**Background**

We hire out laser welding cells to metal workshops for weeks or months at a time. Each cell needs a six-axis robot arm to carry its welding head. The cells are trucked from site to site, set up by one fitter and run by people who are new to robots. Knocks, grinding dust and hurried plugging are normal. We need 400 arms a year.

**Goals**

- Carry 20 kg on the tool face, and reach 1,821 mm from the column's axis to the wrist centre.
- Speeds: 169°/s at column, shoulder and elbow; 301°/s for forearm roll, 220°/s for wrist bend, 743°/s for tool roll.
- Load torque at the three wrist axes, in the same order: 55, 55 and 24 Nm.
- Turn at least 150° each way about the column.
- Return to a taught point within ±0.1 mm.
- One fitter can restore the zero position of every axis on site with hand tools.
- The cabinet's cables cannot be swapped by mistake.
- Works cost near 9,000 dollars, without cabinet and welding head.

**Constraints**

- The arm weighs at most 330 kg.
- The fixed base, with its sockets, stands on a 650 × 450 mm pallet deck. The deck has four M20 fixings on a 320 mm square, centred across it and starting 80 mm from its front edge. Mated plugs may overhang.
- Tool face to ISO 9409-1-63-4-M6.
- The cabinet's servo drives deliver 220 V.
- Sixteen signal cores and two 6 mm air hoses for the tool run from the base to the elbow.
- Protection is IP54 for the body and IP67 for the wrist.

---

**What 20 kg at full stretch asks**

The reach is made up of 175 mm from column to shoulder, a 760 mm upper arm, and a forearm 861 mm long whose axis lies 208 mm above the elbow: 175 + 760 + √(208² + 861²) = 1,821 mm. The tool face is 125 mm beyond the wrist centre.

Stretched level, the payload alone puts 196 N × 1.77 m = 347 Nm on the shoulder (J2) and 196 N × 1.01 m = 198 Nm on the elbow (J3). With the arm's own weight I estimate 1,100 and 370 Nm, still to be tested. Most of the shoulder's load is the arm itself, so mass far out costs most.

**Where the motors go**

*Column (J1).* The motor could stand on the base, between drum and connector box. The base with its sockets is 553 mm long, and the 130 mm motor frame would make it 683 mm, over the 650 mm deck. The motor therefore stands shaft down inside the turret's cowl, 110 mm off the axis.

*Elbow (J3).* A parallel link would let this motor sit at the shoulder. That takes 8.9 kg off the elbow and saves 8.9 × 9.81 × 0.76 = 66 Nm at J2. But a parallel link locks when its rod lines up with the arm, so it cannot give the elbow's 230° of travel. The motor sits at the elbow.

*Wrist (J5, J6).* Motors at the elbow would need nested shafts down the forearm. Two 1.5 kg motors in the fork cost about 21 Nm at J3, and replace those shafts with two short belts.

**An elbow that leaves the forearm's axis open**

With the J4 axis level with J3, the elbow motor would block the back of the forearm, and the wrist's wires would hang outside among the spatter. The motor's cup has a radius of 98 mm and the J4 barrel 76 mm, together 174 mm. The 208 mm offset lifts the barrel clear, and the wrist's harness runs along the J4 axis.

**Torque and speed, axis by axis**

| Axis | Ratio | Motor speed, rpm | Needed, Nm | Motor × ratio, Nm | Reducer, Nm | Rated, Nm |
|---|---|---|---|---|---|---|
| J1 | 120 | 3,380 | acceleration only | 1,380 | 980 | 980 |
| J2 | 121 | 3,410 | 1,100 (estimate) | 1,391 | 1,225 | 1,180 |
| J3 | 121 | 3,410 | 370 (estimate) | 690 | 600 | 580 |
| J4 | 85 | 4,260 | 55 | 108 | 99 | 72 |
| J5 | 100 | 3,670 | 55 | 127 | 82 | 75 |
| J6 | 40 | 4,950 | 24 | 51 | – | 33 |

The large motors run to 4,000 rpm and the small ones to 6,000. J1 to J3 have cycloidal reducers and J4 to J6 lighter strain wave units. The reducers' own main bearings carry the joints. At J5 a ball bearing supports the side opposite the gearhead and floats by 1 mm, so the gearhead's preloaded rollers alone locate the wrist along that axis.

J3's drive caps its torque at 580 Nm. At its full peak of 1,500 Nm the tilt on the J4 rollers is estimated above their 580 Nm allowance. Under the cap the drive keeps it below, because the load's lever to these rollers is 0.27 m shorter than to J3. J1's swing tilts them sideways as well, which the cap does not limit and which has to be worked out. At full stretch 580 − 370 = 210 Nm is left for acceleration.

**Gear play against price**

Ground flanks on the pinions and J1 gears would cut play but add cost to every gear. I leave these flanks as hardened and thin the teeth to absorb distortion. At J1 the play is 0.20 mm at a radius of 88 mm and 0.12 mm at 42 mm, divided by 30 in the reducer: 0.00017 rad, or 0.31 mm at full reach. The price aim decides this. At J1 ground flanks would not save the ±0.1 mm either: cycloidal reducers usually have about 1 arc minute of play of their own, which is 0.53 mm at full reach. The controller must therefore bring J1 to every taught point slowly and from the same side, so that the play is taken up the same way each time; this is not in the model yet. Where J1 reverses along a weld, the play remains.

The J6 mitre gears are different. They turn at 6,190 rpm, 9.7 m/s at the pitch line, so they are a bought, ground spiral pair.

**Iron up to the elbow, aluminium beyond**

Iron is about 2.3 times as stiff as cast aluminium, and bending at the shoulder is magnified at the weld. Beyond the elbow, weight matters more. The forearm's tube has walls of about 6 mm; the payload stresses it most about 500 mm behind the wrist centre, by 122 Nm / 51,000 mm³ = 2.4 MPa.

| Pieces | Material | Process at 400 a year |
|---|---|---|
| Base, turret, upper arm, elbow housing | ductile iron | sand cast with cores, joints machined |
| Forearm, tilt housing, fork covers, rear cap, connector box | A356 | sand cast, faces machined |
| Pinions, J1 centre gear and wheel | 16MnCr5 | turned, hobbed, case-hardened, bores or seats ground |
| Hub, tool flange, sleeves, bevel shafts and cartridges | C45 | turned, drilled; bearing seats ground |
| Pulleys | 6061-T6 | turned, grooves milled |
| Cable tower | 6061-T6 | turned |
| J2 rear stop block | C45 | sawn bar, drilled |
| Lids, panels, motor plates | S235 | laser cut |
| Gaskets | NBR | die cut |

Dies for casting would be spread over too few arms. Sand casting asks for draft, cores that can be supported, and stock on the joint faces.

**Bought parts**

Motors with brakes and absolute encoders, reducers, belts, bearings, seals, buffers, glands and sockets are bought. J1 and J2 share one motor, J4 to J6 another, and J2 and J3 share one pinion.

**Wires that turn with the arm**

The J1 reducer is hollow. A 40 mm tube hangs through its 49 mm sleeve and turns with the turret. Below it, 920 mm of harness lies in a greased spiral, which winds and unwinds instead of twisting. Past J2 and J3 the harness loops in conduit. Through J4, 530 mm of loose wires twist by 190°, or 360° a metre; wires and screened cables bear 1,300 and 690. The air hoses and tool signals end at the elbow's rear cap, so no hose is twisted there.

The motor socket is size 16B with pins, the encoder socket size 10B with sleeves. Neither plug fits the other's socket.

**Finding zero, and stopping**

At J1 to J3 a 6 mm pin passes through a reamed hole in each link. At J4 to J6 a gauge with two 4 mm pins bridges the joint. The tool flange's rim is the standard's 80 mm, as an 88 mm rim would shut out tools that centre on it. The tool's dowel hole lies opposite J6's gauge hole: on the same side, only 0.9 mm of steel would part the two.

J1 to J3 also have polyurethane buffers just beyond their software limits. At J1, buffer and lug take up about 12° of the half turn, which leaves 168°.

**Building and opening it**

1. The J1 reducer and cable tube go into the turret, which is lowered onto the base and bolted from below.
2. The J1 motor, J2 drive and upper arm follow.
3. The elbow, with its J3 and J4 drives, bolts to the arm, and the forearm with its wrist bolts to the J4 hub.
4. Connector box, harness, the fork's two motors with their belts, and the covers come last.

The wrist belts lie under the fork covers. For the J4 belt, the lid, motor and rear cap come off and the wrist harness is unplugged; the forearm stays on.

**Check against the brief**

| Target | Verdict |
|---|---|
| 20 kg | to be tested: by estimate J2 has 7 % in hand with the load's centre at the tool face, and less when it lies further out; the pieces' weights must settle it first |
| 1,821 mm reach | met |
| Axis speeds | within the motors' top speeds, but not shown for J2: at full stretch and speed it takes 1,100 Nm × 2.95 rad/s = 3.2 kW, above its motor's rated 3 kW, so the motor's torque at 3,410 rpm must be checked |
| Wrist torques 55, 55, 24 Nm | met: 72, 75, 33 Nm |
| 150° each way | met: 167° |
| ±0.1 mm | missed at full reach when J1 reverses (0.31 mm of play in the gears, and the reducer's on top); to be tested with points approached from one side; for reversals J1 needs gears and a reducer with less play |
| Zeros on site | holes for pins and gauge are drawn; the gauge itself must still be drawn, and tried by one fitter |
| Cables not swappable | met: 16B with pins, 10B with sleeves |
| 9,000 dollars | not costed, to be done before release; served by unground pinions and J1 gears, sand castings and shared motors |
| 330 kg | met: 288 kg |
| 650 × 450 mm deck, M20 on 320 mm | met: 553 × 384 mm, ending 80 + 160 + 361 = 601 mm from the front edge; the deck must be anchored, or the arm stretched sideways tips it (308 × 9.81 × 0.225 = 680 Nm against at least 1,100 Nm) |
| Tool face | met: 80 mm rim, 40 mm recess, four M6 on 63 mm |
| 220 V | met: all six motors |
| Tool signals and air to the elbow | met: 16 cores, two 6 mm hoses |
| IP54, wrist IP67 | to be tested, once J6 has a sealed reducer or an output seal: neither is in the model yet |
| Trucking, set-up by one fitter | not shown: M10 lifting holes are drawn, the sling and transport pose must be worked out |

Weak spot still open:

- The conduit loops at J2 and J3 bend tighter than is usual for their size, so they need wider loops or a suppler conduit, and then a life test.

**Stops too weak for full speed**

The model that follows does not have this change yet. It holds up the release, because people work beside the arm.

- A mechanical stop from full speed is missed: the buffers end a run at setting speed only. From full speed the software limits and brakes must stop the arm, and a struck buffer is replaced. Buffers, lugs and their fixings must be made to stop the loaded arm from full speed; their stroke has to be worked out and costs travel, of which J1 has 17° to spare each way.

design.py (build123d, millimetres) builds the pieces and their assembly, and ends with product, the parts list, where each made piece names the folder of its shop programs. Part 1 of 4:

FILE: design.py
"""Six-axis welding robot arm: 20 kg payload, 1,821 mm reach."""
import math
from functools import cache
from typing import NamedTuple

from build123d import *


CUT = Mode.SUBTRACT
PITCH = {3: 0.5, 4: 0.7, 5: 0.8, 6: 1, 8: 1.25, 10: 1.5, 12: 1.75, 14: 2, 16: 2, 32: 1.5}
HEAD = {3: 5.5, 4: 7, 5: 8.5, 6: 10, 8: 13, 10: 16, 12: 18, 14: 21, 16: 24}  # ISO 4762
HEX_KEY = {3: 2.5, 4: 3, 5: 4, 6: 5, 8: 6, 10: 8, 12: 10, 14: 12, 16: 14}
CLEARANCE = {3: 3.4, 4: 4.5, 5: 5.5, 6: 6.6, 8: 9, 10: 11, 12: 13.5, 14: 15.5, 16: 17.5}  # ISO 273
COUNTERBORE = {3: 6.5, 4: 8, 5: 10, 6: 11, 8: 14.5, 10: 18, 12: 22}
KEYS = {10: (3, 8, 1.8, 1.4), 14: (5, 16, 3, 2.3), 22: (6, 22, 3.5, 2.8)}  # DIN 6885 by shaft: width, length, depth in shaft and in hub
SLIP = 0.04  # comes off a shaft or pilot that slides into its bore
# Each bearing has one ring pressed and the other a sliding fit, so that it keeps its clearance and goes home without load on its balls.
# The one ring in aluminium is set into the warmed housing with retaining compound; its fit alone holds to 79 C,
# and takes 0.02 to 0.03 of that bearing's C4 clearance of 0.03 to 0.05.
STEEL_PRESS, ALUMINIUM_PRESS, RING_SLIP = 0.01, 0.04, 0.01
SEAL_PRESS = 0.2  # on the rims of DIN 3760 seals
# Zeros: a pin goes through two reamed holes at J1, J2 and J3, and a gauge with two pins bridges J4, J5 and J6 on top
ZERO_PIN, GAUGE_PIN = 6, 4
# A reducer's pilot centres its link, and a diamond pin beside it only clocks it: the pin's two lands bear across the radius
PIN_LAND, PIN_RELIEF = 0.2, 30  # a land's width as a share of the diameter, and the slope of the flats behind it
PIN_PRESS = 0.02  # the shank is p6 in H7, so that the pin cannot turn
GASKET_SHEET, GASKET = 1.2, 1  # a gasket as cut, and as squeezed
LEAD_IN = 0.5
DRAFT = 1.5
CENTRE = [(0, 0)]


def polar(radius, angle, about=(0, 0)):
    return about[0] + radius * math.cos(math.radians(angle)), about[1] + radius * math.sin(math.radians(angle))


def ring(diameter, count, first=0):
    return [polar(diameter / 2, first + 360 * k / count) for k in range(count)]


def grid(xs, ys):
    return [(x, y) for x in xs for y in ys]


def sign(value):
    return 1 if value > 0 else -1


def shifted(point, z=0, on=Plane.XY):
    return Plane(on.location * Pos(*point, z))


class Holes(NamedTuple):
    """Like holes along the normal of a plane. Kinds: through, blind, flat, ream, tap, tap through, bore, seat."""
    kind: str
    d: float
    mouth: float
    end: float
    on: Plane = Plane.XY
    at: list = CENTRE

    @property
    def way(self):
        return sign(self.end - self.mouth)

    @property
    def pilot(self):
        """The drill that goes before a tap or reamer, and where it ends."""
        if self.kind == "ream":
            return self.d - 0.2, self.end + 0.6 * self.way
        return round(self.d - PITCH[self.d], 1), self.end + 3 * PITCH[self.d] * self.way


def gauge_hole(top, point, on=Plane.XY):
    return Holes("ream", GAUGE_PIN, top + LEAD_IN, top - GAUGE_PIN, on, [point])


class Fixing(NamedTuple):
    """A set of cap screws: the two pieces meet at face, and the heads bear at seat."""
    size: int
    length: int
    face: float
    seat: float
    at: list = CENTRE

    def tapped(self, on=Plane.XY, through=None):
        if through is not None:
            return [Holes("tap through", self.size, self.face, through, on, self.at)]
        end = self.seat + sign(self.face - self.seat) * (self.length + math.ceil(2 * PITCH[self.size]))
        return [Holes("tap", self.size, self.face, end, on, self.at)]

    def cleared(self, on=Plane.XY, sunk_from=None):
        sunk = [] if sunk_from is None else [Holes("flat", COUNTERBORE[self.size], sunk_from, self.seat, on, self.at)]
        return [*sunk, Holes("through", CLEARANCE[self.size], self.seat, self.face, on, self.at)]

    def screws(self, *places):
        upright = Rot(0 if self.seat > self.face else 180, 0, 0)
        return [place * Pos(x, y, self.seat) * upright * make_screw(self.size, self.length) for place in places for x, y in self.at]


class Round(NamedTuple):
    """A round piece that begins at start. Each step is a diameter and the place where it ends; flare widens the bore's last mouth."""
    start: float
    outside: list
    inside: list = []
    edge: float = LEAD_IN
    flare: float = 0

    @property
    def end(self):
        return self.outside[-1][1]

    @property
    def eased(self):
        """A unit's case as it is ground, to slide into seats of its nominal sizes."""
        return self._replace(outside=[(d - SLIP, z) for d, z in self.outside])

    def contour(self, inner=False):
        """(radius, z) along one side from start to end, with the outside corners chamfered."""
        steps, out = (self.inside or [(0, self.end)], -1) if inner else (self.outside, 1)
        points, z0 = [], self.start
        for k, (d, z1) in enumerate(steps):
            rise = [out * (d - steps[n][0]) / 2 if 0 <= n < len(steps) else d for n in (k - 1, k + 1)]
            first, last = (self.edge if d > 6 and step > 1.5 * self.edge else 0 for step in rise)
            points += [(d / 2 - out * first, z0), (d / 2, z0 + first), (d / 2, z1 - last), (d / 2 - out * last, z1)]
            z0 = z1
        if inner and self.flare:
            points[-2:] = [(d / 2, z0 - 3 * self.flare), (d / 2 + self.flare, z0)]
        return list(dict.fromkeys(points))


class Gear(NamedTuple):
    """A spur gear whose teeth are thinned by backlash."""
    module: float
    teeth: int
    start: float
    end: float
    backlash: float

    @property
    def radius(self):
        return self.module * self.teeth / 2

    @property
    def tip(self):
        return self.module * (self.teeth + 2)


class Gland(NamedTuple):
    """An elbow gland that stands on z = 0 and bends toward +x: the radius of its bend, and the length and bore of its nut."""
    bend: float
    nut: float
    grip: float
    throat: float

    @property
    def mouth(self):
        return self.bend + self.nut / 2, 0, GLAND_HEX + self.bend


class Cycloidal(NamedTuple):
    """A two-stage cycloidal reducer with its main bearings; sizes along its joint's axis."""
    case: Round
    carrier: Round
    case_screws: Fixing
    carrier_screws: Fixing
    sun: Gear
    crank: Gear
    pins: int
    case_ring: float
    carrier_ring: float
    dowel: tuple

    @property
    def cranks(self):
        return ring(2 * (self.sun.radius + self.crank.radius), 2)


# ---- Axes. The arm points along -x, and each link has its origin on its joint.
SHOULDER_AHEAD, SHOULDER_HIGH = 175, 505
UPPER_ARM, ELBOW_OFFSET, FOREARM, HAND = 760, 208, 861, 125
J1_MOTOR_BEARING = 60
SHOULDER = Pos(-SHOULDER_AHEAD, 0, SHOULDER_HIGH)
ELBOW = SHOULDER * Pos(0, 0, UPPER_ARM)
WRIST = ELBOW * Pos(-FOREARM, 0, ELBOW_OFFSET)
NEAR = Plane.XZ
FAR = Plane((0, 0, 0), (1, 0, 0), (0, 1, 0))
AHEAD = Plane((0, 0, 0), (0, -1, 0), (-1, 0, 0))
BEHIND = Plane.YZ
J1 = Plane.XY.rotated((0, 0, J1_MOTOR_BEARING))
J2_IN_TURRET = Plane(SHOULDER * FAR.location)
J3_IN_ARM = Plane(Pos(0, 0, UPPER_ARM) * FAR.location)
J4_IN_ELBOW = Plane(Pos(0, 0, ELBOW_OFFSET) * AHEAD.location)
J4_IN_FOREARM = AHEAD.offset(-FOREARM)

# ---- Servo motors: z = 0 is the flange face, and the shaft points to +z.
LARGE_FRAME, LARGE_CORNER, LARGE_PILOT, LARGE_SHAFT = 130, 165, 110, 22
LARGE_COLLAR, LARGE_SHAFT_END, LARGE_KEY_AT = 6, 35, 21
LONG_MOTOR, SHORT_MOTOR, BRAKE_LENGTH, ENCODER_LENGTH, ENCODER_D = 171, 153, 18, 30, 76
POWER_SOCKET_AT, ENCODER_SOCKET_R, ENCODER_PLUG = -90, 38, 40
TIE_SCREWS = ring(104, 4, 45)
MOTOR_RING = 116  # O-ring under the flange
LARGE_MOTOR_SCREWS = Fixing(8, 20, 0, -12, ring(145, 4, 45))  # their holes end short of the grease rooms
SMALL_FRAME, SMALL_CORNER, SMALL_PILOT, SMALL_SHAFT = 60, 79, 50, 14
SMALL_COLLAR, SMALL_SHAFT_END, SMALL_KEY_AT = 4, 26, 15
SMALL_STATOR, SMALL_BRAKE, SMALL_ENCODER, SMALL_PANEL = -54, -72, -108, (28, 36, 1)
SMALL_SOCKETS, SMALL_SOCKET_WAYS = {"power": (-10, 22, -78), "encoder": (-10, 22, -88)}, {"power": 3, "encoder": 4}
SMALL_MOTOR_SCREWS = Fixing(4, 12, 0, -7.5, ring(70, 4, 45))
PLATE_THICK, PLATE_EAR, PLATE_EAR_SPAN, PLATE_TRAVEL = 5, (-28, 6), 87, 3  # motor plate
PLATE_SCREWS = Fixing(4, 12, 0, PLATE_THICK, grid((-20, -3), (-38, 38)))

# ---- HTD 5M belt drives, along the motor's shaft
BELT_PITCH, BELT_WIDE, BELT_BACK, PITCH_LINE = 5, 9, 1.7, 0.57
GROOVE_WIDE, GROOVE_DEEP, GROOVE_TIP = 3.2, 2.2, 0.5  # the tips are rounded as ISO 13050 H5M asks
PULLEY_HUB, PULLEY_RIM, PULLEY_TEETH = 26, 3, (16, 27)
SMALL_PULLEY, LARGE_PULLEY, J4_PULLEY = 24, 30, 40
J4_CENTRES, J5_CENTRES, J6_CENTRES = 76.4, 129.9, 192.4  # belts of 315, 395 and 520
WASHER_THICK, PINION_WASHER_THICK, END_WASHER_D = 3, 5, 30
END_SCREW = Fixing(5, 12, SMALL_SHAFT_END, PULLEY_TEETH[1] + WASHER_THICK)  # end screws are tightened to 3 Nm


def pulley_d(teeth):
    return round(teeth * BELT_PITCH / math.pi - 2 * PITCH_LINE, 2)


def rim_d(teeth):
    return round(pulley_d(teeth) + 2 * PULLEY_RIM)


def pulley_blank(teeth):
    start, end = PULLEY_TEETH
    return Round(SMALL_COLLAR, [(PULLEY_HUB, start - 2), (rim_d(teeth), start), (pulley_d(teeth), end)], [(SMALL_SHAFT, end)], 0.3)


# ---- Bearings and lip seals: bore, outside, width
GEAR_BEARING, J5_BEARING, BEVEL_BEARING = (55, 72, 9), (45, 68, 12), (15, 32, 9)
J1_SEAL, PINION_SEAL, J4_SEAL, J5_SEAL, IDLE_SEAL = (55, 72, 8), (40, 55, 8), (130, 150, 10), (80, 95, 8), (48, 68, 7)
GEAR_JOURNAL, GEAR_BORE = GEAR_BEARING[0] - RING_SLIP, GEAR_BEARING[1] - STEEL_PRESS
J5_JOURNAL, J5_BORE = J5_BEARING[0] - RING_SLIP, J5_BEARING[1] - ALUMINIUM_PRESS
BEVEL_JOURNAL, BEVEL_BORE = BEVEL_BEARING[0] + STEEL_PRESS, BEVEL_BEARING[1] + RING_SLIP
RING_CORD, RING_GROOVE = 2, (2.8, 1.6)


def sealed_pilot(bore, ring_at, end, play=SLIP):
    """The steps of a pilot with the groove for an O-ring."""
    wide, deep = RING_GROOVE
    return [(bore - play, ring_at - wide / 2), (bore - 2 * deep, ring_at + wide / 2), (bore - play, end)]


# ---- Stop buffers and cable clamps: z = 0 is the face that they stand on.
BUFFER, SHOULDER_BUFFER = (64, 26, 14), (64, 38, 26)
BUFFER_SCREWS, SHOULDER_BUFFER_SCREWS = Fixing(8, 20, 0, 6, grid((-12, 12), [0])), Fixing(8, 30, 0, 16, grid([0], (-9.5, 9.5)))
# The stops end a run at setting speed; from working speed the software limits and the brakes stop the arm, and a struck buffer is replaced.
SPIGOT, SPIGOT_PLAY = (16, 5.5), 0.1  # one round each screw; the pair takes 150 kN of a blow in shear
CLAMP = (24, 56, 40)
CLAMP_SCREWS = Fixing(6, 50, 0, CLAMP[2], grid([0], (-22, 22)))
# Bores of clamps and grommets, a little under their bundles and conduits
WRIST_BUNDLE_D, BRANCH_D, TRUNK_D, ROOT_BUNDLE_D, CONDUIT_D = 8, 13.5, 17, 19.5, 25
GLAND_THREAD, GLAND_HEX = 32, 8  # the hexagon is the nut that locks an elbow gland in its bearing


def buffer_holes(screws, on):
    floor = -SPIGOT[1] - LEAD_IN
    return [Holes("flat", SPIGOT[0], 0, floor, on, screws.at), *screws._replace(face=floor).tapped(on)]


# ---- J1: heights above the floor
J1_MOTOR_FACE = 202
# The made gears run as hardened, with unground flanks. Their backlash takes up quench and runout: 0.27 of radial error at the J1 wheel,
# 0.16 at the centre gear and 0.12 at the J2 and J3 pinions, for under 0.6 arc minute of play at each joint
J1_WHEEL = Gear(2, 88, 166, 180, 0.12)
J1_PINION = Gear(2, 22, 20, 36, 0.08)  # along the motor's shaft
J1_UNIT = Cycloidal(
    case=Round(92, [(199, 114), (250, 136), (199, 150)], [(176.2, 140), (174.2, 150)]),
    carrier=Round(86, [(176, 139.9), (174, 152)], [(62, 138), (92, 152)]),
    case_screws=Fixing(10, 40, 136, 114, ring(233, 16, 11.25)[1:-1]),
    carrier_screws=Fixing(12, 35, 86, 70, [polar(70, a + b) for a in (90, 270) for b in (-54, -18, 18, 54)]),
    sun=Gear(1.5, 56, 140, 152, 0.09), crank=Gear(1.5, 28, 141, 151, 0.03), pins=58, case_ring=206, carrier_ring=164, dowel=(70, 0))
J1_MOTOR = Plane(J1.location * Pos(J1_WHEEL.radius + J1_PINION.radius, 0, J1_MOTOR_FACE) * Rot(0, 180, 0))
J1_PINION_BLANK = Round(LARGE_COLLAR, [(36, J1_PINION.start), (J1_PINION.tip, J1_PINION.end)], [(LARGE_SHAFT, J1_PINION.end)])
J1_END_SCREW = Fixing(5, 14, LARGE_SHAFT_END, J1_PINION.end + PINION_WASHER_THICK)
WHEEL_SEAT, WHEEL_SHRINK = 78, 0.08  # the wheel is shrunk on the centre gear, and holds 340 Nm
GEAR_BEARINGS_AT = (J1_UNIT.sun.start, J1_WHEEL.end - GEAR_BEARING[2])
CENTRE_GEAR = Round(J1_UNIT.sun.start, [(J1_UNIT.sun.tip, J1_UNIT.sun.end), (WHEEL_SEAT - 1, 157), (WHEEL_SEAT + WHEEL_SHRINK, GEAR_BEARINGS_AT[1])],
                    [(GEAR_BORE, GEAR_BEARINGS_AT[0] + GEAR_BEARING[2]), (67, GEAR_BEARINGS_AT[1])])
CENTRE_WHEEL = Round(157, [(110, J1_WHEEL.start), (J1_WHEEL.tip, J1_WHEEL.end)], [(WHEEL_SEAT, CENTRE_GEAR.end), (GEAR_BORE, J1_WHEEL.end)])
GEAR_SPACER = Round(GEAR_BEARINGS_AT[0] + GEAR_BEARING[2], [(60, GEAR_BEARINGS_AT[1])], [(GEAR_BEARING[0] + 0.2, GEAR_BEARINGS_AT[1])], 0.3)
SLEEVE_PILOT, SLEEVE_RING_AT, SLEEVE_BORE, SLEEVE_TOP = J1_UNIT.carrier.inside[0][0], 91.5, 49, 198
CIRCLIP = (52, 61, 2)  # DIN 471 for 55
J1_SLEEVE = Round(80, [(86, J1_UNIT.carrier.start), *sealed_pilot(SLEEVE_PILOT, SLEEVE_RING_AT, 97), (59, CENTRE_GEAR.start),
                       (GEAR_JOURNAL, J1_WHEEL.end), (CIRCLIP[0], J1_WHEEL.end + 2.15), (GEAR_JOURNAL, SLEEVE_TOP)], [(SLEEVE_BORE, SLEEVE_TOP)], 0.3)
J1_SLEEVE_SCREWS = Fixing(5, 16, J1_UNIT.carrier.start, J1_SLEEVE.start, ring(74, 4, 45))
DOWEL = (8, 20)
# Old grease leaves below the reducer: down through the carrier, and out along a gallery in the base
GALLERY_BEARING, GALLERY_AT, GALLERY_PLUG, GREASE_WAY, GREASE_WAY_R, GREASE_WAY_RING = 18, 78, 12, 8, 70, 10
GREASE_WAY_AT = polar(GREASE_WAY_R, GALLERY_BEARING)
GALLERY = Plane(J1.location * Rot(0, 0, GALLERY_BEARING) * Pos(0, 0, GALLERY_AT) * BEHIND.location)

# ---- J2 and J3: y from the motor's flange face
PINION = Gear(1, 18, 62, 76, 0.07)
CRANK_GEAR = Gear(1, 54, 64, 74, 0.02)
PINION_BLANK = Round(LARGE_COLLAR, [(PINION_SEAL[0], 42), (27, 47), (15, PINION.start), (PINION.tip, PINION.end)],
                     [(LARGE_SHAFT, 34), (29, 38), (CLEARANCE[5], PINION.end)], 0.3)
SEALING_WASHER = (5.2, 9, 1)  # DIN 7603 A, keeps the grease out of the pinion's bore
PINION_SCREW = Fixing(5, 50, LARGE_SHAFT_END, PINION.end + SEALING_WASHER[2])
PAD_ANGLES = [a + b for a in (90, 270) for b in (-32, 0, 32)]
J2_UNIT = Cycloidal(
    case=Round(20, [(180, 36), (221, 60), (180, 88)], [(160.2, 65), (154.2, 73), (160.2, 88)]),
    carrier=Round(22, [(160, 64.9), (154, 73.1), (160, 96)], [(44, 50), (24, 96)]),
    case_screws=Fixing(10, 40, 36, 60, ring(204, 16, 11.25)), carrier_screws=Fixing(16, 45, 96, 118, [polar(58, a) for a in PAD_ANGLES]),
    sun=PINION, crank=CRANK_GEAR, pins=40, case_ring=184, carrier_ring=70, dowel=polar(66, 32))
J3_UNIT = Cycloidal(
    case=Round(20, [(150, 26), (183, 44), (150, 76)], [(136.2, 65), (131.2, 73), (136.2, 76)]),
    carrier=Round(22, [(136, 64.9), (131, 73.1), (136, 84)], [(44, 50), (24, 84)]),
    case_screws=Fixing(8, 30, 26, 44, ring(170, 16, 11.25)), carrier_screws=Fixing(14, 35, 84, 101, [polar(48, a) for a in PAD_ANGLES]),
    sun=PINION, crank=CRANK_GEAR, pins=40, case_ring=153, carrier_ring=70, dowel=polar(56, 38))
MOTOR_WALL = 18
GREASE_PLUG = 8

# ---- J4: distances ahead of J3
J4_MOTOR_FACE, J4_SEAT, J4_FRONT, FOREARM_ROOT = 209, 251, 280, 294
J4_MOTOR = Plane(J4_IN_ELBOW.location * Pos(J4_CENTRES, 0, J4_MOTOR_FACE))
J4_PLATE_SCREWS = PLATE_SCREWS._replace(face=PLATE_THICK, seat=0)  # this plate is bedded in flange sealant
# A sealed unit of the hat type: the flexspline stands with the case, and the circular spline turns in crossed rollers.
J4_INPUT_BEARING, J4_INPUT_SEAL, J4_GEAR_ROOM, J4_OUTPUT_D, J4_OUTPUT_FACE = (50, 65, 7), (50, 65, 4), (255, 281.5), 110, 293
J4_CASE = Round(240, [(110, J4_SEAT), (142, 264), (122, 269)], [(J4_INPUT_BEARING[1], J4_GEAR_ROOM[0]), (J4_OUTPUT_D + 0.2, 269)])
J4_HAT = Round(J4_SEAT, [(80, 281)], [(78.2, 281)], 0)
J4_OUTPUT = Round(256, [(J4_OUTPUT_D, J4_OUTPUT_FACE)], [(80.2, J4_GEAR_ROOM[1]), (J4_INPUT_BEARING[1], J4_OUTPUT_FACE)])
J4_GENERATOR = Round(235, [(J4_INPUT_BEARING[0], J4_GEAR_ROOM[0]), (54, 268), (78, 280), (54, J4_GEAR_ROOM[1]), (J4_INPUT_BEARING[0], 292.5)], [(34, 292.5)])
J4_CASE_SCREWS = Fixing(5, 25, J4_SEAT, J4_CASE.outside[1][1], ring(132, 12, 15)[1:-1])
J4_PULLEY_TEETH = tuple(J4_MOTOR_FACE + z for z in PULLEY_TEETH)
J4_PULLEY_BLANK = Round(J4_PULLEY_TEETH[0], [(pulley_d(J4_PULLEY), J4_PULLEY_TEETH[1]), (rim_d(J4_PULLEY), 239)],
                        [(34, J4_GENERATOR.start), (50, 239)], 0.3)
J4_PULLEY_SCREWS = Fixing(3, 16, J4_GENERATOR.start, J4_PULLEY_BLANK.start, ring(42, 6))
ROOT_D, ROOT_PILOT, ROOT_PLAY = 172, 124, 0.15  # the forearm's bore is milled
HUB = Round(J4_FRONT - J4_SEAL[2], [(J4_SEAL[0], J4_FRONT + 1), (ROOT_D, FOREARM_ROOT), (ROOT_PILOT - ROOT_PLAY, 302)],
            [(J4_OUTPUT_D + 2, 286), (J4_OUTPUT_D, J4_OUTPUT_FACE), (32, 302)])
HUB_SCREWS = Fixing(5, 16, J4_OUTPUT_FACE, HUB.end, ring(100, 12, 15))
# The sleeve stands free from the hub and ends with the pulley, so that the belt slips off behind it. The wrist harness rides on its liner.
J4_SLEEVE_BORE, J4_LINER_END, LINER_PRESS = 28, 312, 0.1
J4_SLEEVE = Round(J4_PULLEY_BLANK.start - 1, [(32 - SLIP, HUB.end), (56, 306)], [(J4_SLEEVE_BORE, 306)])
J4_LINER = Round(J4_SLEEVE.start - 2, [(J4_SLEEVE_BORE + LINER_PRESS, J4_SLEEVE.end), (35, J4_LINER_END)], [(25, J4_LINER_END)], flare=2)
J4_SLEEVE_SCREWS = Fixing(4, 10, HUB.end, J4_SLEEVE.end, ring(46, 4))
ROOT_SCREWS = Fixing(8, 25, FOREARM_ROOT, 307, ring(148, 8))  # tightened to 18 Nm, which puts 170 MPa on the aluminium
SMALL_DOWEL, ROOT_DOWEL_AT, HUB_DOWEL_AT = (6, 12), [polar(74, 112.5)], [(45, 0)]

# ---- J5 and J6: distances from the wrist centre
FORK_HALF, FORK_GAP, WRIST_MOTOR_FACE, WRIST_SEAT = 68, 48.5, 52, 57.5
WRIST_RING_AT = 52.5
# A sealed gearhead with a full-length cup and an input shaft on two bearings. The preloaded crossed rollers in its nose
# locate the tilt housing in every direction, without play.
J5_INPUT_BEARING, J5_PILOT_BEARING, J5_INPUT_SEAL = (17, 30, 7), (10, 22, 6), (17, 23, 3)
J5_INPUT_BEARING_AT, J5_PILOT_BEARING_AT = 54.5, 31
J5_OUTPUT_D, J5_ROLLERS_D, J5_ROLLERS = 56, 70, (30, 34.5)  # the rollers are drawn as a ridge on the output
J5_CUP, J5_FLANGE_FACE, J5_PULLEY_AT, J5_KEY = (37, 59), 63, 66, 10
J5_CASE = Round(28.5, [*sealed_pilot(J5_SEAL[0], WRIST_RING_AT, WRIST_SEAT), (99, J5_FLANGE_FACE), (76, 65)],
                [(J5_OUTPUT_D + 0.2, J5_ROLLERS[0]), (J5_ROLLERS_D, J5_ROLLERS[1]), (J5_OUTPUT_D + 0.2, 35.8), (64.2, 60), (J5_INPUT_SEAL[1], 65)])
J5_FLEXSPLINE = Round(25, [(J5_OUTPUT_D, J5_ROLLERS[0]), (J5_ROLLERS_D, J5_ROLLERS[1]), (J5_OUTPUT_D, J5_CUP[0] - 1), (63, J5_CUP[1])],
                      [(0, J5_PILOT_BEARING_AT - 1), (J5_PILOT_BEARING[1], J5_CUP[0]), (61.2, J5_CUP[1])], 0.3)
J5_GENERATOR = Round(J5_PILOT_BEARING_AT, [(J5_PILOT_BEARING[0], J5_CUP[0]), (13, 50), (61, 53.5), (20, J5_INPUT_BEARING_AT),
                                           (J5_INPUT_BEARING[0], J5_PULLEY_AT), (SMALL_SHAFT, WRIST_MOTOR_FACE + SMALL_SHAFT_END)], edge=0.3)
J5_KEY_AT = (J5_PULLEY_AT + J5_GENERATOR.end) / 2
J5_PULLEY_BLANK = Round(J5_PULLEY_AT - WRIST_MOTOR_FACE, [(rim_d(LARGE_PULLEY), PULLEY_TEETH[0] + 0.5), (pulley_d(LARGE_PULLEY), PULLEY_TEETH[1])],
                        [(SMALL_SHAFT, PULLEY_TEETH[1])], 0.3)
J5_CASE_SCREWS = Fixing(4, 14, WRIST_SEAT, J5_FLANGE_FACE, ring(90, 8))
TILT_WEB, TILT_RING, TILT_PLACES = 19, (20, 44, 2), ring(34, 8, -112.5)
TILT_SCREWS, TILT_DOWELS_AT = Fixing(6, 16, J5_FLEXSPLINE.start, TILT_WEB - TILT_RING[2], TILT_PLACES[:6]), TILT_PLACES[6:]
WRIST_END_SCREW = END_SCREW._replace(face=END_SCREW.face + WRIST_MOTOR_FACE, seat=END_SCREW.seat + WRIST_MOTOR_FACE)
MITRE_MODULE, MITRE_TEETH, MITRE_FACE, MITRE_BACKLASH = 1.5, 20, 6, 0.05
MITRE_BORE, MITRE_HUB, MITRE_ENDS, MITRE_KEY_AT, MITRE_WASHER = 10, 24, (10, 22), 16.5, (4.3, 12, 1)
BEVEL_BEARINGS_AT = (24, 45.5)
BEVEL_SHAFT = Round(MITRE_ENDS[0] + LEAD_IN, [(MITRE_BORE - SLIP / 2, MITRE_ENDS[1]), (19, BEVEL_BEARINGS_AT[0]),
                                              (BEVEL_JOURNAL, WRIST_MOTOR_FACE + SMALL_COLLAR - LEAD_IN), (SMALL_SHAFT - SLIP / 2, WRIST_END_SCREW.face)], edge=0.3)
BEVEL_KEYS = [(MITRE_BORE, MITRE_KEY_AT), (SMALL_SHAFT, WRIST_MOTOR_FACE + SMALL_KEY_AT)]
MITRE_SCREW = Fixing(4, 10, BEVEL_SHAFT.start, MITRE_ENDS[0] - MITRE_WASHER[2])
SUPPORT_WASHER = (15, 21, 1.5)  # DIN 988
BEARING_SPACER = Round(BEVEL_BEARINGS_AT[0] + BEVEL_BEARING[2], [(19, BEVEL_BEARINGS_AT[1])], [(15.2, BEVEL_BEARINGS_AT[1])], 0.3)
# The wrist's second bearing floats along its cartridge, so each shim, picked from 0.2 to 0.8, sets only the mesh of its mitre gear.
SHIM_THICK, CARTRIDGE_PILOT, CARTRIDGE_FLANGE, J5_BEARING_AT, J5_FLOAT = 0.5, IDLE_SEAL[0], 66, 26.5, 1
CARTRIDGE = Round(BEVEL_BEARINGS_AT[0], [(J5_JOURNAL, J5_BEARING_AT + J5_BEARING[2] + J5_FLOAT),
                                         *sealed_pilot(CARTRIDGE_PILOT, WRIST_RING_AT, WRIST_SEAT + SHIM_THICK, RING_SLIP), (CARTRIDGE_FLANGE, 63)],
                  [(BEVEL_BORE, BEARING_SPACER.start), (28, BEARING_SPACER.end), (BEVEL_BORE, 63)], 0.3)
CARTRIDGE_SCREWS = Fixing(4, 14, WRIST_SEAT, CARTRIDGE.end, ring(57, 4, 45))
NOSE_END, NOSE_D, J6_RING = 89, 92, 71
J6_CASE = Round(68, [(70, NOSE_END), (94, 100), (72, 110)], [(51.4, 95.5), (60.2, 110)])
J6_FLEXSPLINE = Round(69, [(51, 96), (60, 113)], [(49.2, 96), (0, 113)], 0.3)
J6_GENERATOR = Round(WRIST_MOTOR_FACE + SMALL_COLLAR, [(PULLEY_HUB, 70), (49, 79)], [(SMALL_SHAFT, 79)], 0.3)
J6_CASE_SCREWS = Fixing(4, 14, NOSE_END, 95, ring(83, 8, 22.5))
# The tool face is ISO 9409-1-63-4-M6: an 80 h8 rim, a 40 H7 recess, four M6 and a 6 H7 dowel hole on 63.
# The dowel hole lies opposite the gauge hole in the rim, which would nearly break into it.
TOOL_FLANGE = Round(102, [(80, HAND)], [(74, 111), (60, J6_FLEXSPLINE.end), (20, HAND - 6), (40, HAND)])
TOOL_FLANGE_SCREWS = Fixing(4, 14, J6_FLEXSPLINE.end, 120, ring(51, 8, 22.5))
TOOL_FLANGE_HOLES = [*TOOL_FLANGE_SCREWS.cleared(sunk_from=HAND), Holes("tap", 6, HAND, HAND - 7, at=ring(63, 4, 45)),
                     Holes("ream", 6, HAND, HAND - 7, at=ring(63, 1, -90))]
FLANGE_DOWEL, FLANGE_DOWEL_AT = (4, 8), ring(51, 1)
FLANGE_DOWEL_HOLE = Holes("ream", FLANGE_DOWEL[0], J6_FLEXSPLINE.end, J6_FLEXSPLINE.end + 5, at=FLANGE_DOWEL_AT)
GAUGE_SPAN, J4_ZERO, J5_ZERO, J6_ZERO = 20, 287.5, 58, 118  # the outer hole of each pair; at J6 the two are twice the span apart
FLANGE_ZERO_HOLE = gauge_hole(TOOL_FLANGE.outside[0][0] / 2, (0, -J6_ZERO), FAR)

# ---- Base
FOOT_HALF, FOOT_THICK, BASE_REAR = 192, 24, 220
FOOT_BLEND, RELIEF_WIDE, RELIEF_DEEP, RELIEF_MIDDLE = 12, 200, 3, 25
DRUM_R, DRUM_TOP, DRUM_WALL, DRUM_RIB_BEARING = 190, 161, 13, 58
NECK_HALF, NECK_TOP = 85, 146
DECK, DECK_BORE, CELLAR_R, CELLAR_LIP_R = (68, 90), 100, 174, 156
TUNNEL_HALF, TUNNEL_FLOOR, TUNNEL_TOP = 62, 25, 128
BASE_STOP = (193, 218, 20)  # from, to and width of the J1 stop lug
BOTTOM_PLATE_D, BOTTOM_THICK, BOTTOM_RECESS, SHEET = 350, 4, 10, 2
BOTTOM_SCREWS = Fixing(4, 12, BOTTOM_RECESS, BOTTOM_RECESS - GASKET - BOTTOM_THICK, ring(334, 18, 10))
BOTTOM_GASKET = (323, 345)
GLIDE_D = BOTTOM_GASKET[0] - 0.4  # the harness's spiral slides on a sheet inside the gasket, whose squeeze its rim limits
SPIRAL_R, SPIRAL_BEARING, SPIRAL_WRAP = 131, -35, 520  # where the spiral begins, and how far it winds to the tower's foot
CELLAR_CLAMP, CELLAR_CLAMP_SCREWS = (24, 46, 28), Fixing(5, 30, 0, 22, grid([0], (-16, 16)))  # low, so that the spiral passes under it
BASE_CLAMP = Plane((*polar(SPIRAL_R, SPIRAL_BEARING), 65), (*polar(1, SPIRAL_BEARING + 90), 0), (0, 0, -1))
ANCHORS = grid((-160, 160), (-160, 160))  # for M20
BOX_SCREWS = Fixing(6, 20, BASE_REAR, BASE_REAR + 8, grid((-74, 74), (40, 122)))
EARTH_WASHER = (4.3, 8, 1)  # DIN 6798 A, its teeth bite through the paint
EARTH_SCREW = Fixing(4, 6, 0, EARTH_WASHER[2] + 1)  # over washer and ring terminal
BASE_EARTH = Plane((DRUM_R - 4, -6, 114), (0, 1, 0), (1, 0, 0))
J1_ZERO = [polar(211, 14)]
BASE_HOLES = [
    Holes("through", 22, FOOT_THICK, 0, at=ANCHORS), Holes("flat", 40, FOOT_THICK, FOOT_THICK - 2, at=ANCHORS),
    Holes("ream", 12, 0, 14, at=grid([196], (-118, 118))),  # floor dowels
    Holes("bore", BOTTOM_PLATE_D + 2, 0, BOTTOM_RECESS),
    Holes("seat", J1_UNIT.carrier.outside[0][0], DECK[1], J1_UNIT.carrier.start),
    Holes("ream", DOWEL[0], J1_UNIT.carrier.start, J1_UNIT.carrier.start - 11, J1, [J1_UNIT.dowel]),
    *J1_UNIT.carrier_screws.cleared(J1, DECK[0]), *BOTTOM_SCREWS.tapped(), *BOX_SCREWS.tapped(BEHIND), *EARTH_SCREW.tapped(BASE_EARTH),
    *CELLAR_CLAMP_SCREWS.tapped(BASE_CLAMP), Holes("ream", ZERO_PIN, NECK_TOP, NECK_TOP - 10, at=J1_ZERO),
    Holes("blind", round(GALLERY_PLUG - PITCH[GALLERY_PLUG], 1), DRUM_R, GREASE_WAY_R - GREASE_WAY, GALLERY), Holes("tap", GALLERY_PLUG, DRUM_R, DRUM_R - 18, GALLERY),
    Holes("blind", GREASE_WAY, J1_UNIT.carrier.start, GALLERY_AT, J1, [GREASE_WAY_AT])]

# ---- Connector box: seen from behind, x across and y up
BOX_WIDE, BOX_HIGH, BOX_MIDDLE, BOX_REAR, BOX_WALL = 320, 134, 81, 300, 7
PANEL_THICK = 4
PANEL_INSIDE = BOX_REAR + GASKET
PANEL_FACE = PANEL_INSIDE + PANEL_THICK
PANEL_SIDES = (-151, 151)
PANEL_SCREWS = Fixing(5, 16, BOX_REAR, PANEL_FACE, grid((*PANEL_SIDES, -79, 0, 79), (23, 139)) + grid(PANEL_SIDES, [BOX_MIDDLE]))
# Heavy-duty sockets that no plug can mistake: size 16B with pins for the motors, and size 10B with sleeves for the encoders.
MAIN_SOCKETS, SOCKET_CUTOUTS, SOCKET_SPANS = grid((-115, -42), [83]), [(35, 86), (35, 65)], (103, 83)
MODULES, MODULE_BACK = [(30, span - 35) for span in SOCKET_SPANS], -8  # the inserts
SOCKET_SCREWS = [Fixing(4, 10, 0, 6, grid((-16, 16), (-span / 2, span / 2))) for span in SOCKET_SPANS]
USER_SOCKET_D, USER_SOCKET_SCREWS = 20, Fixing(3, 6, 0, 3, grid((-11, 11), (-11, 11)))
PANEL_USER, PANEL_AIR = (20, 108), grid((8, 34), [52])
# Bulkhead unions with an M14x1 barrel and a collet for 6 mm hose at each end, held by a nut and sealed by a washer
AIR_THREAD, AIR_PITCH, AIR_HOLE, AIR_HEX, AIR_NUT, AIR_WASHER, HOSE_D = 14, 1, 14.5, 17, 4, (14.2, 18, 1), 6
AIR_UNION = Round(-24, [(11, -21), (AIR_THREAD, 0), (12, 11)], [(HOSE_D, -8), (4, -5), (HOSE_D, 11)])
BOARD, BOARD_AT, BOARD_SPACER = (56, 40, 1.6, 2), (106, 104), 8
BOARD_SCREWS = Fixing(3, 6, 0, BOARD[2], grid((-24, 24), (-16, 16)))
BATTERY, BATTERY_AT = (58, 34, 18), (106, 54)
BATTERY_SCREWS = Fixing(3, 6, 0, 3, grid((-34, 34), [0]))
PANEL_EARTH = Plane((-79, 50, PANEL_INSIDE), (1, 0, 0), (0, 0, -1))
PANEL_HOLES = [
    *[hole for point, screws in zip(MAIN_SOCKETS, SOCKET_SCREWS) for hole in screws.tapped(shifted(point, PANEL_FACE), -PANEL_THICK)],
    *USER_SOCKET_SCREWS.tapped(shifted(PANEL_USER, PANEL_FACE), -PANEL_THICK),
    *BOARD_SCREWS.tapped(shifted(BOARD_AT, PANEL_FACE), -PANEL_THICK),
    *BATTERY_SCREWS.tapped(shifted(BATTERY_AT, PANEL_FACE), -PANEL_THICK),
    *EARTH_SCREW.tapped(PANEL_EARTH, -PANEL_THICK)]
BOX_HOLES = [*BOX_SCREWS.cleared(sunk_from=BOX_SCREWS.seat + 1), *PANEL_SCREWS.tapped()]

# ---- Turret
TURRET_R, TURRET_FLANGE = 224, (164, 189)
TURRET_BOSS_R, GEAR_ROOM_R, GEAR_ROOM_TOP, J1_SEAL_TOP, TURRET_FLOOR = 145, 96, 183, 194, 199
COWL_R, COWL_WALL, RIM, RIM_REAR = 200, 14, 288, -72
COWL_BLEND, COWL_RIB_BEARING, DRAIN_D = 7, 60, 10
# The cowl's rows: height, reach of the nose, radius of the nose, and the nose's offset in y.
COWL = [(180, 206, 170, 0), (260, 226, 165, 12), (330, 255, 152, 24), (395, 281, 140, 33), (450, 302, 132, 38),
        (505, 311, 130, 40), (555, 302, 130, 40), (602, 272, 130, 40)]
RIM_SWEEP = [(-190, RIM), (-177, 296), (-158, 313), (-137, 334), (-85, 386), (-42, 446), (-20, 510), (0, 598)]  # y, z
CHEEK, CHEEK_WEB, BARREL_R, CHEEK_ARCH = (8, 72), 18, 128, (-108, 350)
FAR_RIM = [(CHEEK[1], 322), (190, RIM)]
GUSSET_AT, GUSSET_THICK, GUSSET_TOP, GUSSET_FOOT = -147, 14, 420, -140
MOTOR_PAD_R, MOTOR_PAD_PEAK, J2_PORT = 86, 106, [(0, -84)]
LIFT_PADS, LIFT_HOLES_AT, LIFT_PAD_WIDE, LIFT_PAD_FACE = (-50, 50), (212, 272), 30, 205
TRUNK_BEARING = 125
TRUNK_CLAMP = Plane(Rot(0, 0, TRUNK_BEARING) * Pos(186, 0, 232))
BRANCH_CLAMP = Plane(Rot(0, 0, -15) * Pos(112, 0, 222))
J1_BUFFER = Plane((-208, 0, TURRET_FLANGE[0]), (0, 1, 0), (0, 0, -1))
CHEEK_REAR = BARREL_R - SHOULDER_AHEAD - 1
STOP_BLOCK, J2_REAR_STOP = (25, 90, 50), shifted((52, 429), CHEEK_REAR, BEHIND)
STOP_SCREWS, STOP_DOWEL, STOP_DOWEL_AT = Fixing(10, 55, 0, STOP_BLOCK[2] - 10, grid([0], (-6, 20))), (12, 30), [(0, -28)]
STOP_HOLES = [*STOP_SCREWS.cleared(sunk_from=STOP_BLOCK[2]), Holes("ream", STOP_DOWEL[0], 0, STOP_DOWEL[1] / 2 + 1, at=STOP_DOWEL_AT)]
J2_FRONT_STOP, FRONT_LUG = 123, (134, 172, 46, 40)  # the lean at which the buffer meets the lug; its radii, length and near side
J2_ZERO = [(0, -120.5)]  # the pin goes in through the arm's pocket
# The tower turns with the turret, and carries the harness through the J1 sleeve from a gland in the cellar to a sealing grommet
# above the notch where the cowl would overflow
TOWER_D, TOWER_SEAT, TOWER_LIP, TOWER_GROMMET = 84, 208, (234, 240), (ROOT_BUNDLE_D, 40, 48)
FOOT_GLAND, FOOT_THREAD = Gland(30, 12, ROOT_BUNDLE_D, 25), Holes("tap through", GLAND_THREAD, DECK[0], DECK[0] + 15)
TOWER = Round(FOOT_THREAD.mouth, [(40, TOWER_SEAT + GASKET), (TOWER_D, TOWER_SEAT + 6), (52, TOWER_LIP[1])],
              [(FOOT_THREAD.pilot[0], 150), (34, 222), (TOWER_GROMMET[1], 226), (44, TOWER_LIP[0]), (TOWER_GROMMET[1], TOWER_LIP[1])])
TOWER_SCREWS = Fixing(4, 12, TOWER_SEAT, TOWER.outside[1][1], ring(74, 4, 45))
BRIDGE_BEARING, BRIDGE_EDGE, BRIDGE_EYE, BRIDGE_GROMMET = -30, 98, (58, -80), (BRANCH_D, 28, 34)
BRIDGE = Plane.XY.rotated((0, 0, BRIDGE_BEARING))
BRIDGE_SCREWS = Fixing(6, 12, RIM, RIM + SHEET, [polar(COWL_R - COWL_WALL / 2, a) for a in (-48, -12, 26, 56)])
J1_PORTS = [polar(70, a) for a in (180, 275)]


def motor_wall_holes(unit, on, port):
    """Motor pilot, pinion seal, grease port and reducer seat in the wall of a shoulder or elbow."""
    return [Holes("seat", LARGE_PILOT, 0, 6, on), Holes("seat", PINION_SEAL[1], 6, 7 + PINION_SEAL[2], on),
            Holes("bore", 46, 7 + PINION_SEAL[2], MOTOR_WALL + 1, on),
            Holes("seat", unit.case.outside[0][0], unit.case_screws.face, MOTOR_WALL, on),
            Holes("tap through", GREASE_PLUG, 0, MOTOR_WALL, on, port), *LARGE_MOTOR_SCREWS.tapped(on)]


TURRET_ZEROS = [Holes("ream", ZERO_PIN, TURRET_FLANGE[0], TURRET_FLANGE[1] + 1, at=J1_ZERO), Holes("ream", ZERO_PIN, CHEEK[1], CHEEK[1] - 10, J2_IN_TURRET, J2_ZERO)]
TURRET_HOLES = [
    Holes("seat", J1_UNIT.case.outside[-1][0], J1_UNIT.case_screws.face, J1_UNIT.case.end + 2),
    Holes("seat", J1_SEAL[1], GEAR_ROOM_TOP, J1_SEAL_TOP), Holes("bore", 60, J1_SEAL_TOP, TOWER_SEAT + 1),
    Holes("seat", LARGE_PILOT, 0, 6, J1_MOTOR), Holes("bore", 54, 6, 52, J1_MOTOR),
    Holes("tap through", GREASE_PLUG, GEAR_ROOM_TOP, TURRET_FLOOR, J1, J1_PORTS),
    *J1_UNIT.case_screws.tapped(J1), *LARGE_MOTOR_SCREWS.tapped(J1_MOTOR), *buffer_holes(BUFFER_SCREWS, J1_BUFFER), *TOWER_SCREWS.tapped(J1),
    Holes("bore", 226, CHEEK[1], J2_UNIT.case_screws.face, J2_IN_TURRET), *motor_wall_holes(J2_UNIT, J2_IN_TURRET, J2_PORT),
    *J2_UNIT.case_screws.tapped(J2_IN_TURRET, CHEEK[0]), Holes("ream", STOP_DOWEL[0], 0, -STOP_DOWEL[1] / 2, J2_REAR_STOP, STOP_DOWEL_AT), *TURRET_ZEROS,
    *[Holes("through", DRAIN_D, COWL_R + 1, COWL_R - COWL_WALL - 2, BEHIND.rotated((0, 0, bearing)), [(0, TURRET_FLOOR + DRAIN_D / 2 + 0.5)])
      for bearing in (0, 90)],  # the cowl's drains
    *[Holes("tap through", 10, side * LIFT_PAD_FACE, side * (LIFT_PAD_FACE - 29), NEAR, grid(LIFT_PADS, LIFT_HOLES_AT)) for side in (-1, 1)],
    *BRIDGE_SCREWS.tapped(BRIDGE), *STOP_SCREWS.tapped(J2_REAR_STOP), *CLAMP_SCREWS.tapped(TRUNK_CLAMP), *CLAMP_SCREWS.tapped(BRANCH_CLAMP)]

# ---- Upper arm
ARM_SHOULDER_R, ARM_ELBOW_R, ARM_BLEND, ARM_EDGE, ARM_PARTING = 130, 92, 110, 11, 95
ARM_FLANK = [(118, 40), (88, 400), (79, 730)]  # half width, height
ARM_NEAR = [(76, -140), (76, 0), (76, 150), (75, 290), (70, 435), (62, 550), (56, 660), (55, 760), (55, 860)]  # y, height
ARM_FAR = [(134, -140), (142, 0), (147, 150), (149, 290), (144, 435), (133, 550), (122, 660), (117, 760), (113, 860)]
ARM_ROOM = [(112, 100, 84, 138), (290, 86, 83, 141), (435, 77, 78, 136), (550, 72, 70, 125), (662, 70, 64, 113)]  # height, half width, y
ARM_POCKETS = [(0, 84, 140, 30), (UPPER_ARM, 66, UPPER_ARM - 126, 26)]  # height and radius of pad and tail
ARM_CLAMPS = [Plane((0, 152, z), (0, 0, 1), (0, 1, 0)) for z in (225, 350)]  # the conduit loops freely from here to the elbow

ARM_EARTH = shifted((95, 36), on=ARM_CLAMPS[0])
J2_BUFFER = Plane((0, 66, 170), (1, 0, 0), (0, -1, 0))
J3_BUFFER_BEARING, J3_BUFFER_R = 27, 113
J3_BUFFER = Plane(Pos(0, 42, UPPER_ARM) * NEAR.location * Rot(0, 0, J3_BUFFER_BEARING) * Pos(0, -J3_BUFFER_R))
J3_ZERO_BEARING, J3_ZERO_R = 125, 107
J3_ZERO = [polar(J3_ZERO_R, J3_ZERO_BEARING)]
ARM_PADS = [(J2_UNIT, FAR, ARM_NEAR[0][0]), (J3_UNIT, J3_IN_ARM, ARM_NEAR[-1][0])]
PAD_PILOT, PORT_BOSS, PORT_RELIEF = 4, (24, 3), (40, 4)


def arm_pad_holes(unit, on, skin):
    face, seat = unit.carrier_screws.face, unit.carrier_screws.seat
    return [Holes("bore", unit.case.outside[0][0] + 6, skin - 1, face - PAD_PILOT, on), Holes("seat", unit.carrier.outside[0][0], face - PAD_PILOT, face, on),
            *unit.carrier_screws.cleared(on),
            Holes("tap through", GREASE_PLUG, seat + PORT_BOSS[1], face + PORT_RELIEF[1], on),
            Holes("ream", DOWEL[0], face, face + 11, on, [unit.dowel])]


ARM_HOLES = [*[hole for pad in ARM_PADS for hole in arm_pad_holes(*pad)],
             *buffer_holes(SHOULDER_BUFFER_SCREWS, J2_BUFFER), *buffer_holes(BUFFER_SCREWS, J3_BUFFER),
             Holes("ream", ZERO_PIN, ARM_NEAR[0][0] - 1, ARM_ROOM[0][2] + 1, FAR, J2_ZERO),
             Holes("ream", ZERO_PIN, ARM_NEAR[-1][0], ARM_NEAR[-1][0] + 10, J3_IN_ARM, J3_ZERO),
             *[hole for place in ARM_CLAMPS for hole in CLAMP_SCREWS.tapped(place)], *EARTH_SCREW.tapped(ARM_EARTH)]

# ---- Elbow housing
CUP_R, CUP_WALL, CUP_RIM, CUP_FLAT, J3_PORT = 98, 8, -66, 78, [(0, 70)]
CUP_PAD = (-28, 22, 101)
STRUT_HALF, WEB_HALF, STRUT_ROOM_HALF = 40, 32, 25
STRUT = [(-58, -72), (-276, 146), (-240, 160), (-30, -44)]
WEB = [(-52, -56), (-258, 150), (-92, 150), (-110, 116), (-86, 94), (-40, 80)]
STRUT_ROOM = [(-104, 40), (-108, -11), (-243, 124), (-198, 124), (-198, 160), (-118, 160), (-122, 112), (-96, 84)]
BARREL_D, COLLAR_D, COLLAR_FROM, BARREL_REAR, BARREL_WALL = 152, 168, 252, 92, 9
CHIN, CHIN_D = (-36, -50), 102
BELT_ROOM, BELT_ROOM_D, BELT_ROOM_HALF, BELT_BOX_HALF, BELT_LID_AT = (220, 246), 116, 32, 45, 110
# The J4 belt is changed through its lid, with the motor off and the wrist harness unplugged under the cap: it passes behind the pulley
# in a gap of 10, through the flared opening to the cable room
BELT_WAY_D, BELT_WAY_FLARE = 68, 7
MOTOR_FLAT = 44
TOP_BOSSES, TOP_BOSS_D, TOP_BOSS_FACE, TOP_BOSS_BLEND = grid((-188, -118), [0]), 30, ELBOW_OFFSET + 84, 12
CAP_D, CAP_LENGTH, CAP_WALL, CAP_EDGE, CAP_NECK_BORE = 98, 54, 5, 12, 68
CAP = Plane((-45, 0, ELBOW_OFFSET + 15), (0, 1, 0), (1, 0, 0))
CAP_SCREWS = Fixing(4, 50, 0, 42, ring(82, 4, 45))
CAP_USER, CAP_AIR, CAP_AIR_SEAT = (0, 12), grid((-22, 22), [-11]), CAP_LENGTH - 1
CAP_HOLES = [*CAP_SCREWS.cleared(sunk_from=CAP_LENGTH), Holes("through", USER_SOCKET_D + 0.5, CAP_LENGTH, CAP_LENGTH - CAP_WALL, at=[CAP_USER]),
             *USER_SOCKET_SCREWS.tapped(shifted(CAP_USER, CAP_LENGTH), -CAP_WALL),
             Holes("flat", AIR_WASHER[1] + 3, CAP_LENGTH, CAP_AIR_SEAT, at=CAP_AIR), Holes("through", AIR_HOLE, CAP_AIR_SEAT, CAP_LENGTH - CAP_WALL, at=CAP_AIR)]
# Under the cap, a slotted plate holds the wrist harness on the J4 axis
LEAD_AT, LEAD_GROMMET, LEAD_SILL = (0, ELBOW_OFFSET - CAP.origin.Z), (WRIST_BUNDLE_D, 18, 24), -29
LEAD_SCREWS = Fixing(4, 8, 0, SHEET, grid((-8, 8), [LEAD_SILL - 7]))
OUTLET, OUTLET_D, OUTLET_BORE, GROMMET, GROMMET_NOSE = shifted((-121, 68), 42, NEAR), 80, 50, (8.5, 28, 34), 8
OUTLET_TAIL = ((36, -20), 18)  # the boss runs into the cup
OUTLET_SCREWS = Fixing(4, 10, 0, GASKET + SHEET, ring(66, 4, 45))
ELBOW_EARTH = shifted((-8, -8), -60, OUTLET)  # reached through the outlet
INLET, INLET_BOSS_D = Plane((-138, 80, ELBOW_OFFSET), (1, 0, 0), (0, 1, 0)), 54
INLET_GLAND, INLET_BEARING = Gland(42, 24, CONDUIT_D, TRUNK_D), 60  # it grips and seals the conduit's end
BELT_LID = shifted((-sum(BELT_ROOM) / 2, ELBOW_OFFSET), BELT_LID_AT, NEAR)
BELT_LID_SIZE, BELT_LID_THICK = (38, 86), 3
BELT_LID_SCREWS = Fixing(4, 10, 0, GASKET + BELT_LID_THICK, grid((-11, 11), (-37.5, 37.5)))
J3_STOPS, J3_LUG = (-83, 153), [(0, 80), (0, 120), (12, 120), (44, 50)]  # where the buffer meets a lug; the lug, from its face and from J3
ELBOW_HOLES = [
    Holes("bore", 187, STRUT_HALF + 4, J3_UNIT.case_screws.face, FAR), *motor_wall_holes(J3_UNIT, FAR, J3_PORT), *J3_UNIT.case_screws.tapped(FAR),
    Holes("seat", J4_SEAL[1], J4_FRONT, HUB.start, J4_IN_ELBOW), Holes("seat", J4_CASE.outside[1][0], HUB.start, J4_SEAT, J4_IN_ELBOW),
    *J4_CASE_SCREWS.tapped(J4_IN_ELBOW), gauge_hole(ELBOW_OFFSET + COLLAR_D / 2, (GAUGE_SPAN - J4_ZERO, 0)),
    Holes("ream", ZERO_PIN, J3_UNIT.case_screws.face, -1, FAR, J3_ZERO), *EARTH_SCREW.tapped(ELBOW_EARTH),
    *J4_PLATE_SCREWS.tapped(J4_MOTOR), *BELT_LID_SCREWS.tapped(BELT_LID), *LEAD_SCREWS.tapped(CAP),
    *CAP_SCREWS.tapped(CAP), *OUTLET_SCREWS.tapped(OUTLET), Holes("tap through", GLAND_THREAD, 0, -16, INLET),
    Holes("tap", 8, TOP_BOSS_FACE, TOP_BOSS_FACE - 10, at=TOP_BOSSES)]

# ---- Forearm, from the wrist centre back
FORK_R, FORK_REAR, FORK_REAR_R, J5_SWING = 60, 186, 50, 135
TUBE = [(51, 150), (51, 272), (52.5, 394), (56.5, 500)]  # radius, x
ROOT_FLARE = [(62, 532), (80, 553)]
TUBE_WALL = 6
THROAT = [(170, 126, 99, 20), (225, 122, 99, 24), (255, 108, 99, 40), (282, 99, 99, 49)]  # x, width, height, corner
MOTOR_ROOM, MOTOR_ROOM_TIP = [(70, 84, 88, 16), (226, 84, 88, 16), (262, 84, 86, 41)], 75
# The motors' windows are milled through both cheeks, in the set-ups of the motors' seats
WINDOW, WINDOW_HALF, WINDOW_CORNER, WINDOW_FLOOR, RECESS_HALF = (96, 225.5), 32, 9, 40, 45.5
BULKHEAD, BULKHEAD_GROMMET = 286, (LEAD_GROMMET[0], 28, 34)
FORK_PAD, FORK_PAD_TOP = (200, 34, 44), 57
COVER_TOP, COVER_WALL, COVER_EDGE, COVER_DRAFT = 93, 4, 17, 4
COVER_SCREWS = Fixing(4, 16, FORK_HALF, 77, [polar(55, 150), polar(55, 210), (88, -50), (231, 0), (88, 50)])
COVER_NOTCHES = list(zip(COVER_SCREWS.at, (150, 210, -90, 0, 90)))  # each head sits in a notch that opens this way
J5_MOTOR, J6_MOTOR = shifted((J5_CENTRES, 0), WRIST_MOTOR_FACE, FAR), shifted((J6_CENTRES, 0), WRIST_MOTOR_FACE, NEAR)
FOREARM_EARTH = shifted((186, -38), WRIST_MOTOR_FACE, FAR)
FOREARM_HOLES = [
    Holes("bore", 100, FORK_HALF, WRIST_SEAT, FAR), Holes("seat", J5_SEAL[0], WRIST_SEAT, FORK_GAP - 1, FAR),
    Holes("bore", 70, FORK_HALF, WRIST_SEAT, NEAR), Holes("seat", CARTRIDGE_PILOT, WRIST_SEAT, FORK_GAP - 1, NEAR),
    *J5_CASE_SCREWS.tapped(FAR, FORK_GAP), *CARTRIDGE_SCREWS.tapped(NEAR, FORK_GAP), *COVER_SCREWS.tapped(FAR), *COVER_SCREWS.tapped(NEAR),
    *PLATE_SCREWS.tapped(J5_MOTOR), *PLATE_SCREWS.tapped(J6_MOTOR), *EARTH_SCREW.tapped(FOREARM_EARTH), gauge_hole(FORK_R, (0, -J5_ZERO)),
    Holes("seat", ROOT_PILOT, FOREARM_ROOT, HUB.end + 1, J4_IN_FOREARM), *ROOT_SCREWS.cleared(J4_IN_FOREARM, 330),
    Holes("ream", SMALL_DOWEL[0], FOREARM_ROOT, FOREARM_ROOT + 7, J4_IN_FOREARM, ROOT_DOWEL_AT)]

# ---- Tilt housing
TILT_R, TILT_HALF = 55, 46.5
NOSE = [(53, 10), (47, 48), (NOSE_D / 2, 62), (NOSE_D / 2, NOSE_END)]
MITRE_ROOM, MITRE_PORTS = 60, (BEHIND, Plane.XY.rotated((180, 0, 0)))  # grease goes in behind and out below
TILT_HOLES = [
    Holes("seat", J5_SEAL[1], TILT_HALF, TILT_HALF - J5_SEAL[2], FAR), Holes("bore", J5_SEAL[0] + 4, TILT_HALF - J5_SEAL[2], J5_CASE.start - 1, FAR),
    Holes("seat", J5_OUTPUT_D, J5_CASE.start - 1, J5_FLEXSPLINE.start, FAR),
    Holes("through", CLEARANCE[TILT_SCREWS.size], TILT_SCREWS.face, TILT_WEB, FAR, TILT_SCREWS.at),
    Holes("ream", SMALL_DOWEL[0], TILT_SCREWS.face, TILT_WEB - 1, FAR, TILT_DOWELS_AT),
    Holes("seat", J5_BORE, TILT_HALF, J5_BEARING_AT, NEAR), Holes("bore", MITRE_ROOM, J5_BEARING_AT, -TILT_WEB, NEAR),
    Holes("seat", J6_CASE.outside[0][0], NOSE_END, WRIST_SEAT, AHEAD), Holes("seat", CARTRIDGE_PILOT, WRIST_SEAT, 37, AHEAD),
    Holes("bore", J5_BEARING[0] + 1, 37, CARTRIDGE.start - 1, AHEAD),
    *J6_CASE_SCREWS.tapped(AHEAD), *CARTRIDGE_SCREWS.tapped(AHEAD)]
TILT_CROSS_HOLES = [gauge_hole(TILT_R, (0, GAUGE_SPAN - J5_ZERO)), gauge_hole(NOSE_D / 2, (2 * GAUGE_SPAN - J6_ZERO, 0)),
                    *[Holes("tap through", GREASE_PLUG, TILT_R + LEAD_IN, MITRE_ROOM / 2 - 1, on) for on in MITRE_PORTS]]


# ---- Features. Each works on the piece that is being built.
def polygon(points, radius=0):
    with BuildSketch() as shape:
        area = sum(a[0] * b[1] - b[0] * a[1] for a, b in zip(points, [*points[1:], points[0]]))
        Polygon(*points[::sign(area)], align=None)
        if radius:
            fillet(shape.vertices(), radius)
    return shape.sketch


def oblong(x0, x1, y0, y1, radius=0):
    return polygon([(x0, y0), (x1, y0), (x1, y1), (x0, y1)], radius)


def centred(wide, high, radius=0, at=(0, 0)):
    return oblong(at[0] - wide / 2, at[0] + wide / 2, at[1] - high / 2, at[1] + high / 2, radius)


def circles(d, at=CENTRE):
    with BuildSketch() as shape:
        with Locations(*at):
            Circle(d / 2)
    return shape.sketch


def wrapped(a, ra, b, rb):
    """Two circles and the tangents between them."""
    toward = math.degrees(math.atan2(b[1] - a[1], b[0] - a[0]))
    spread = math.degrees(math.acos((ra - rb) / math.dist(a, b)))
    with BuildSketch() as shape:
        with BuildLine():
            first = ThreePointArc(*(polar(ra, toward + turn, a) for turn in (spread, 180, -spread)))
            second = ThreePointArc(*(polar(rb, toward + turn, b) for turn in (-spread, 0, spread)))
            Line(first @ 1, second @ 0)
            Line(second @ 1, first @ 0)
        make_face()
    return shape.sketch


def prism(sketch, start, end, on=Plane.XY, mode=Mode.ADD, taper=0):
    way = on.z_dir * sign(end - start)
    faces = [face if face.normal_at().dot(way) > 0 else -face for face in (on.offset(start) * sketch).faces()]
    extrude(faces, abs(end - start), taper=taper, mode=mode)


def sideways(sketch, y0, y1, mode=Mode.ADD, taper=0):
    """Extrudes a side view, drawn in x and z, from y0 to y1."""
    prism(sketch, -y0, -y1, NEAR, mode, taper)
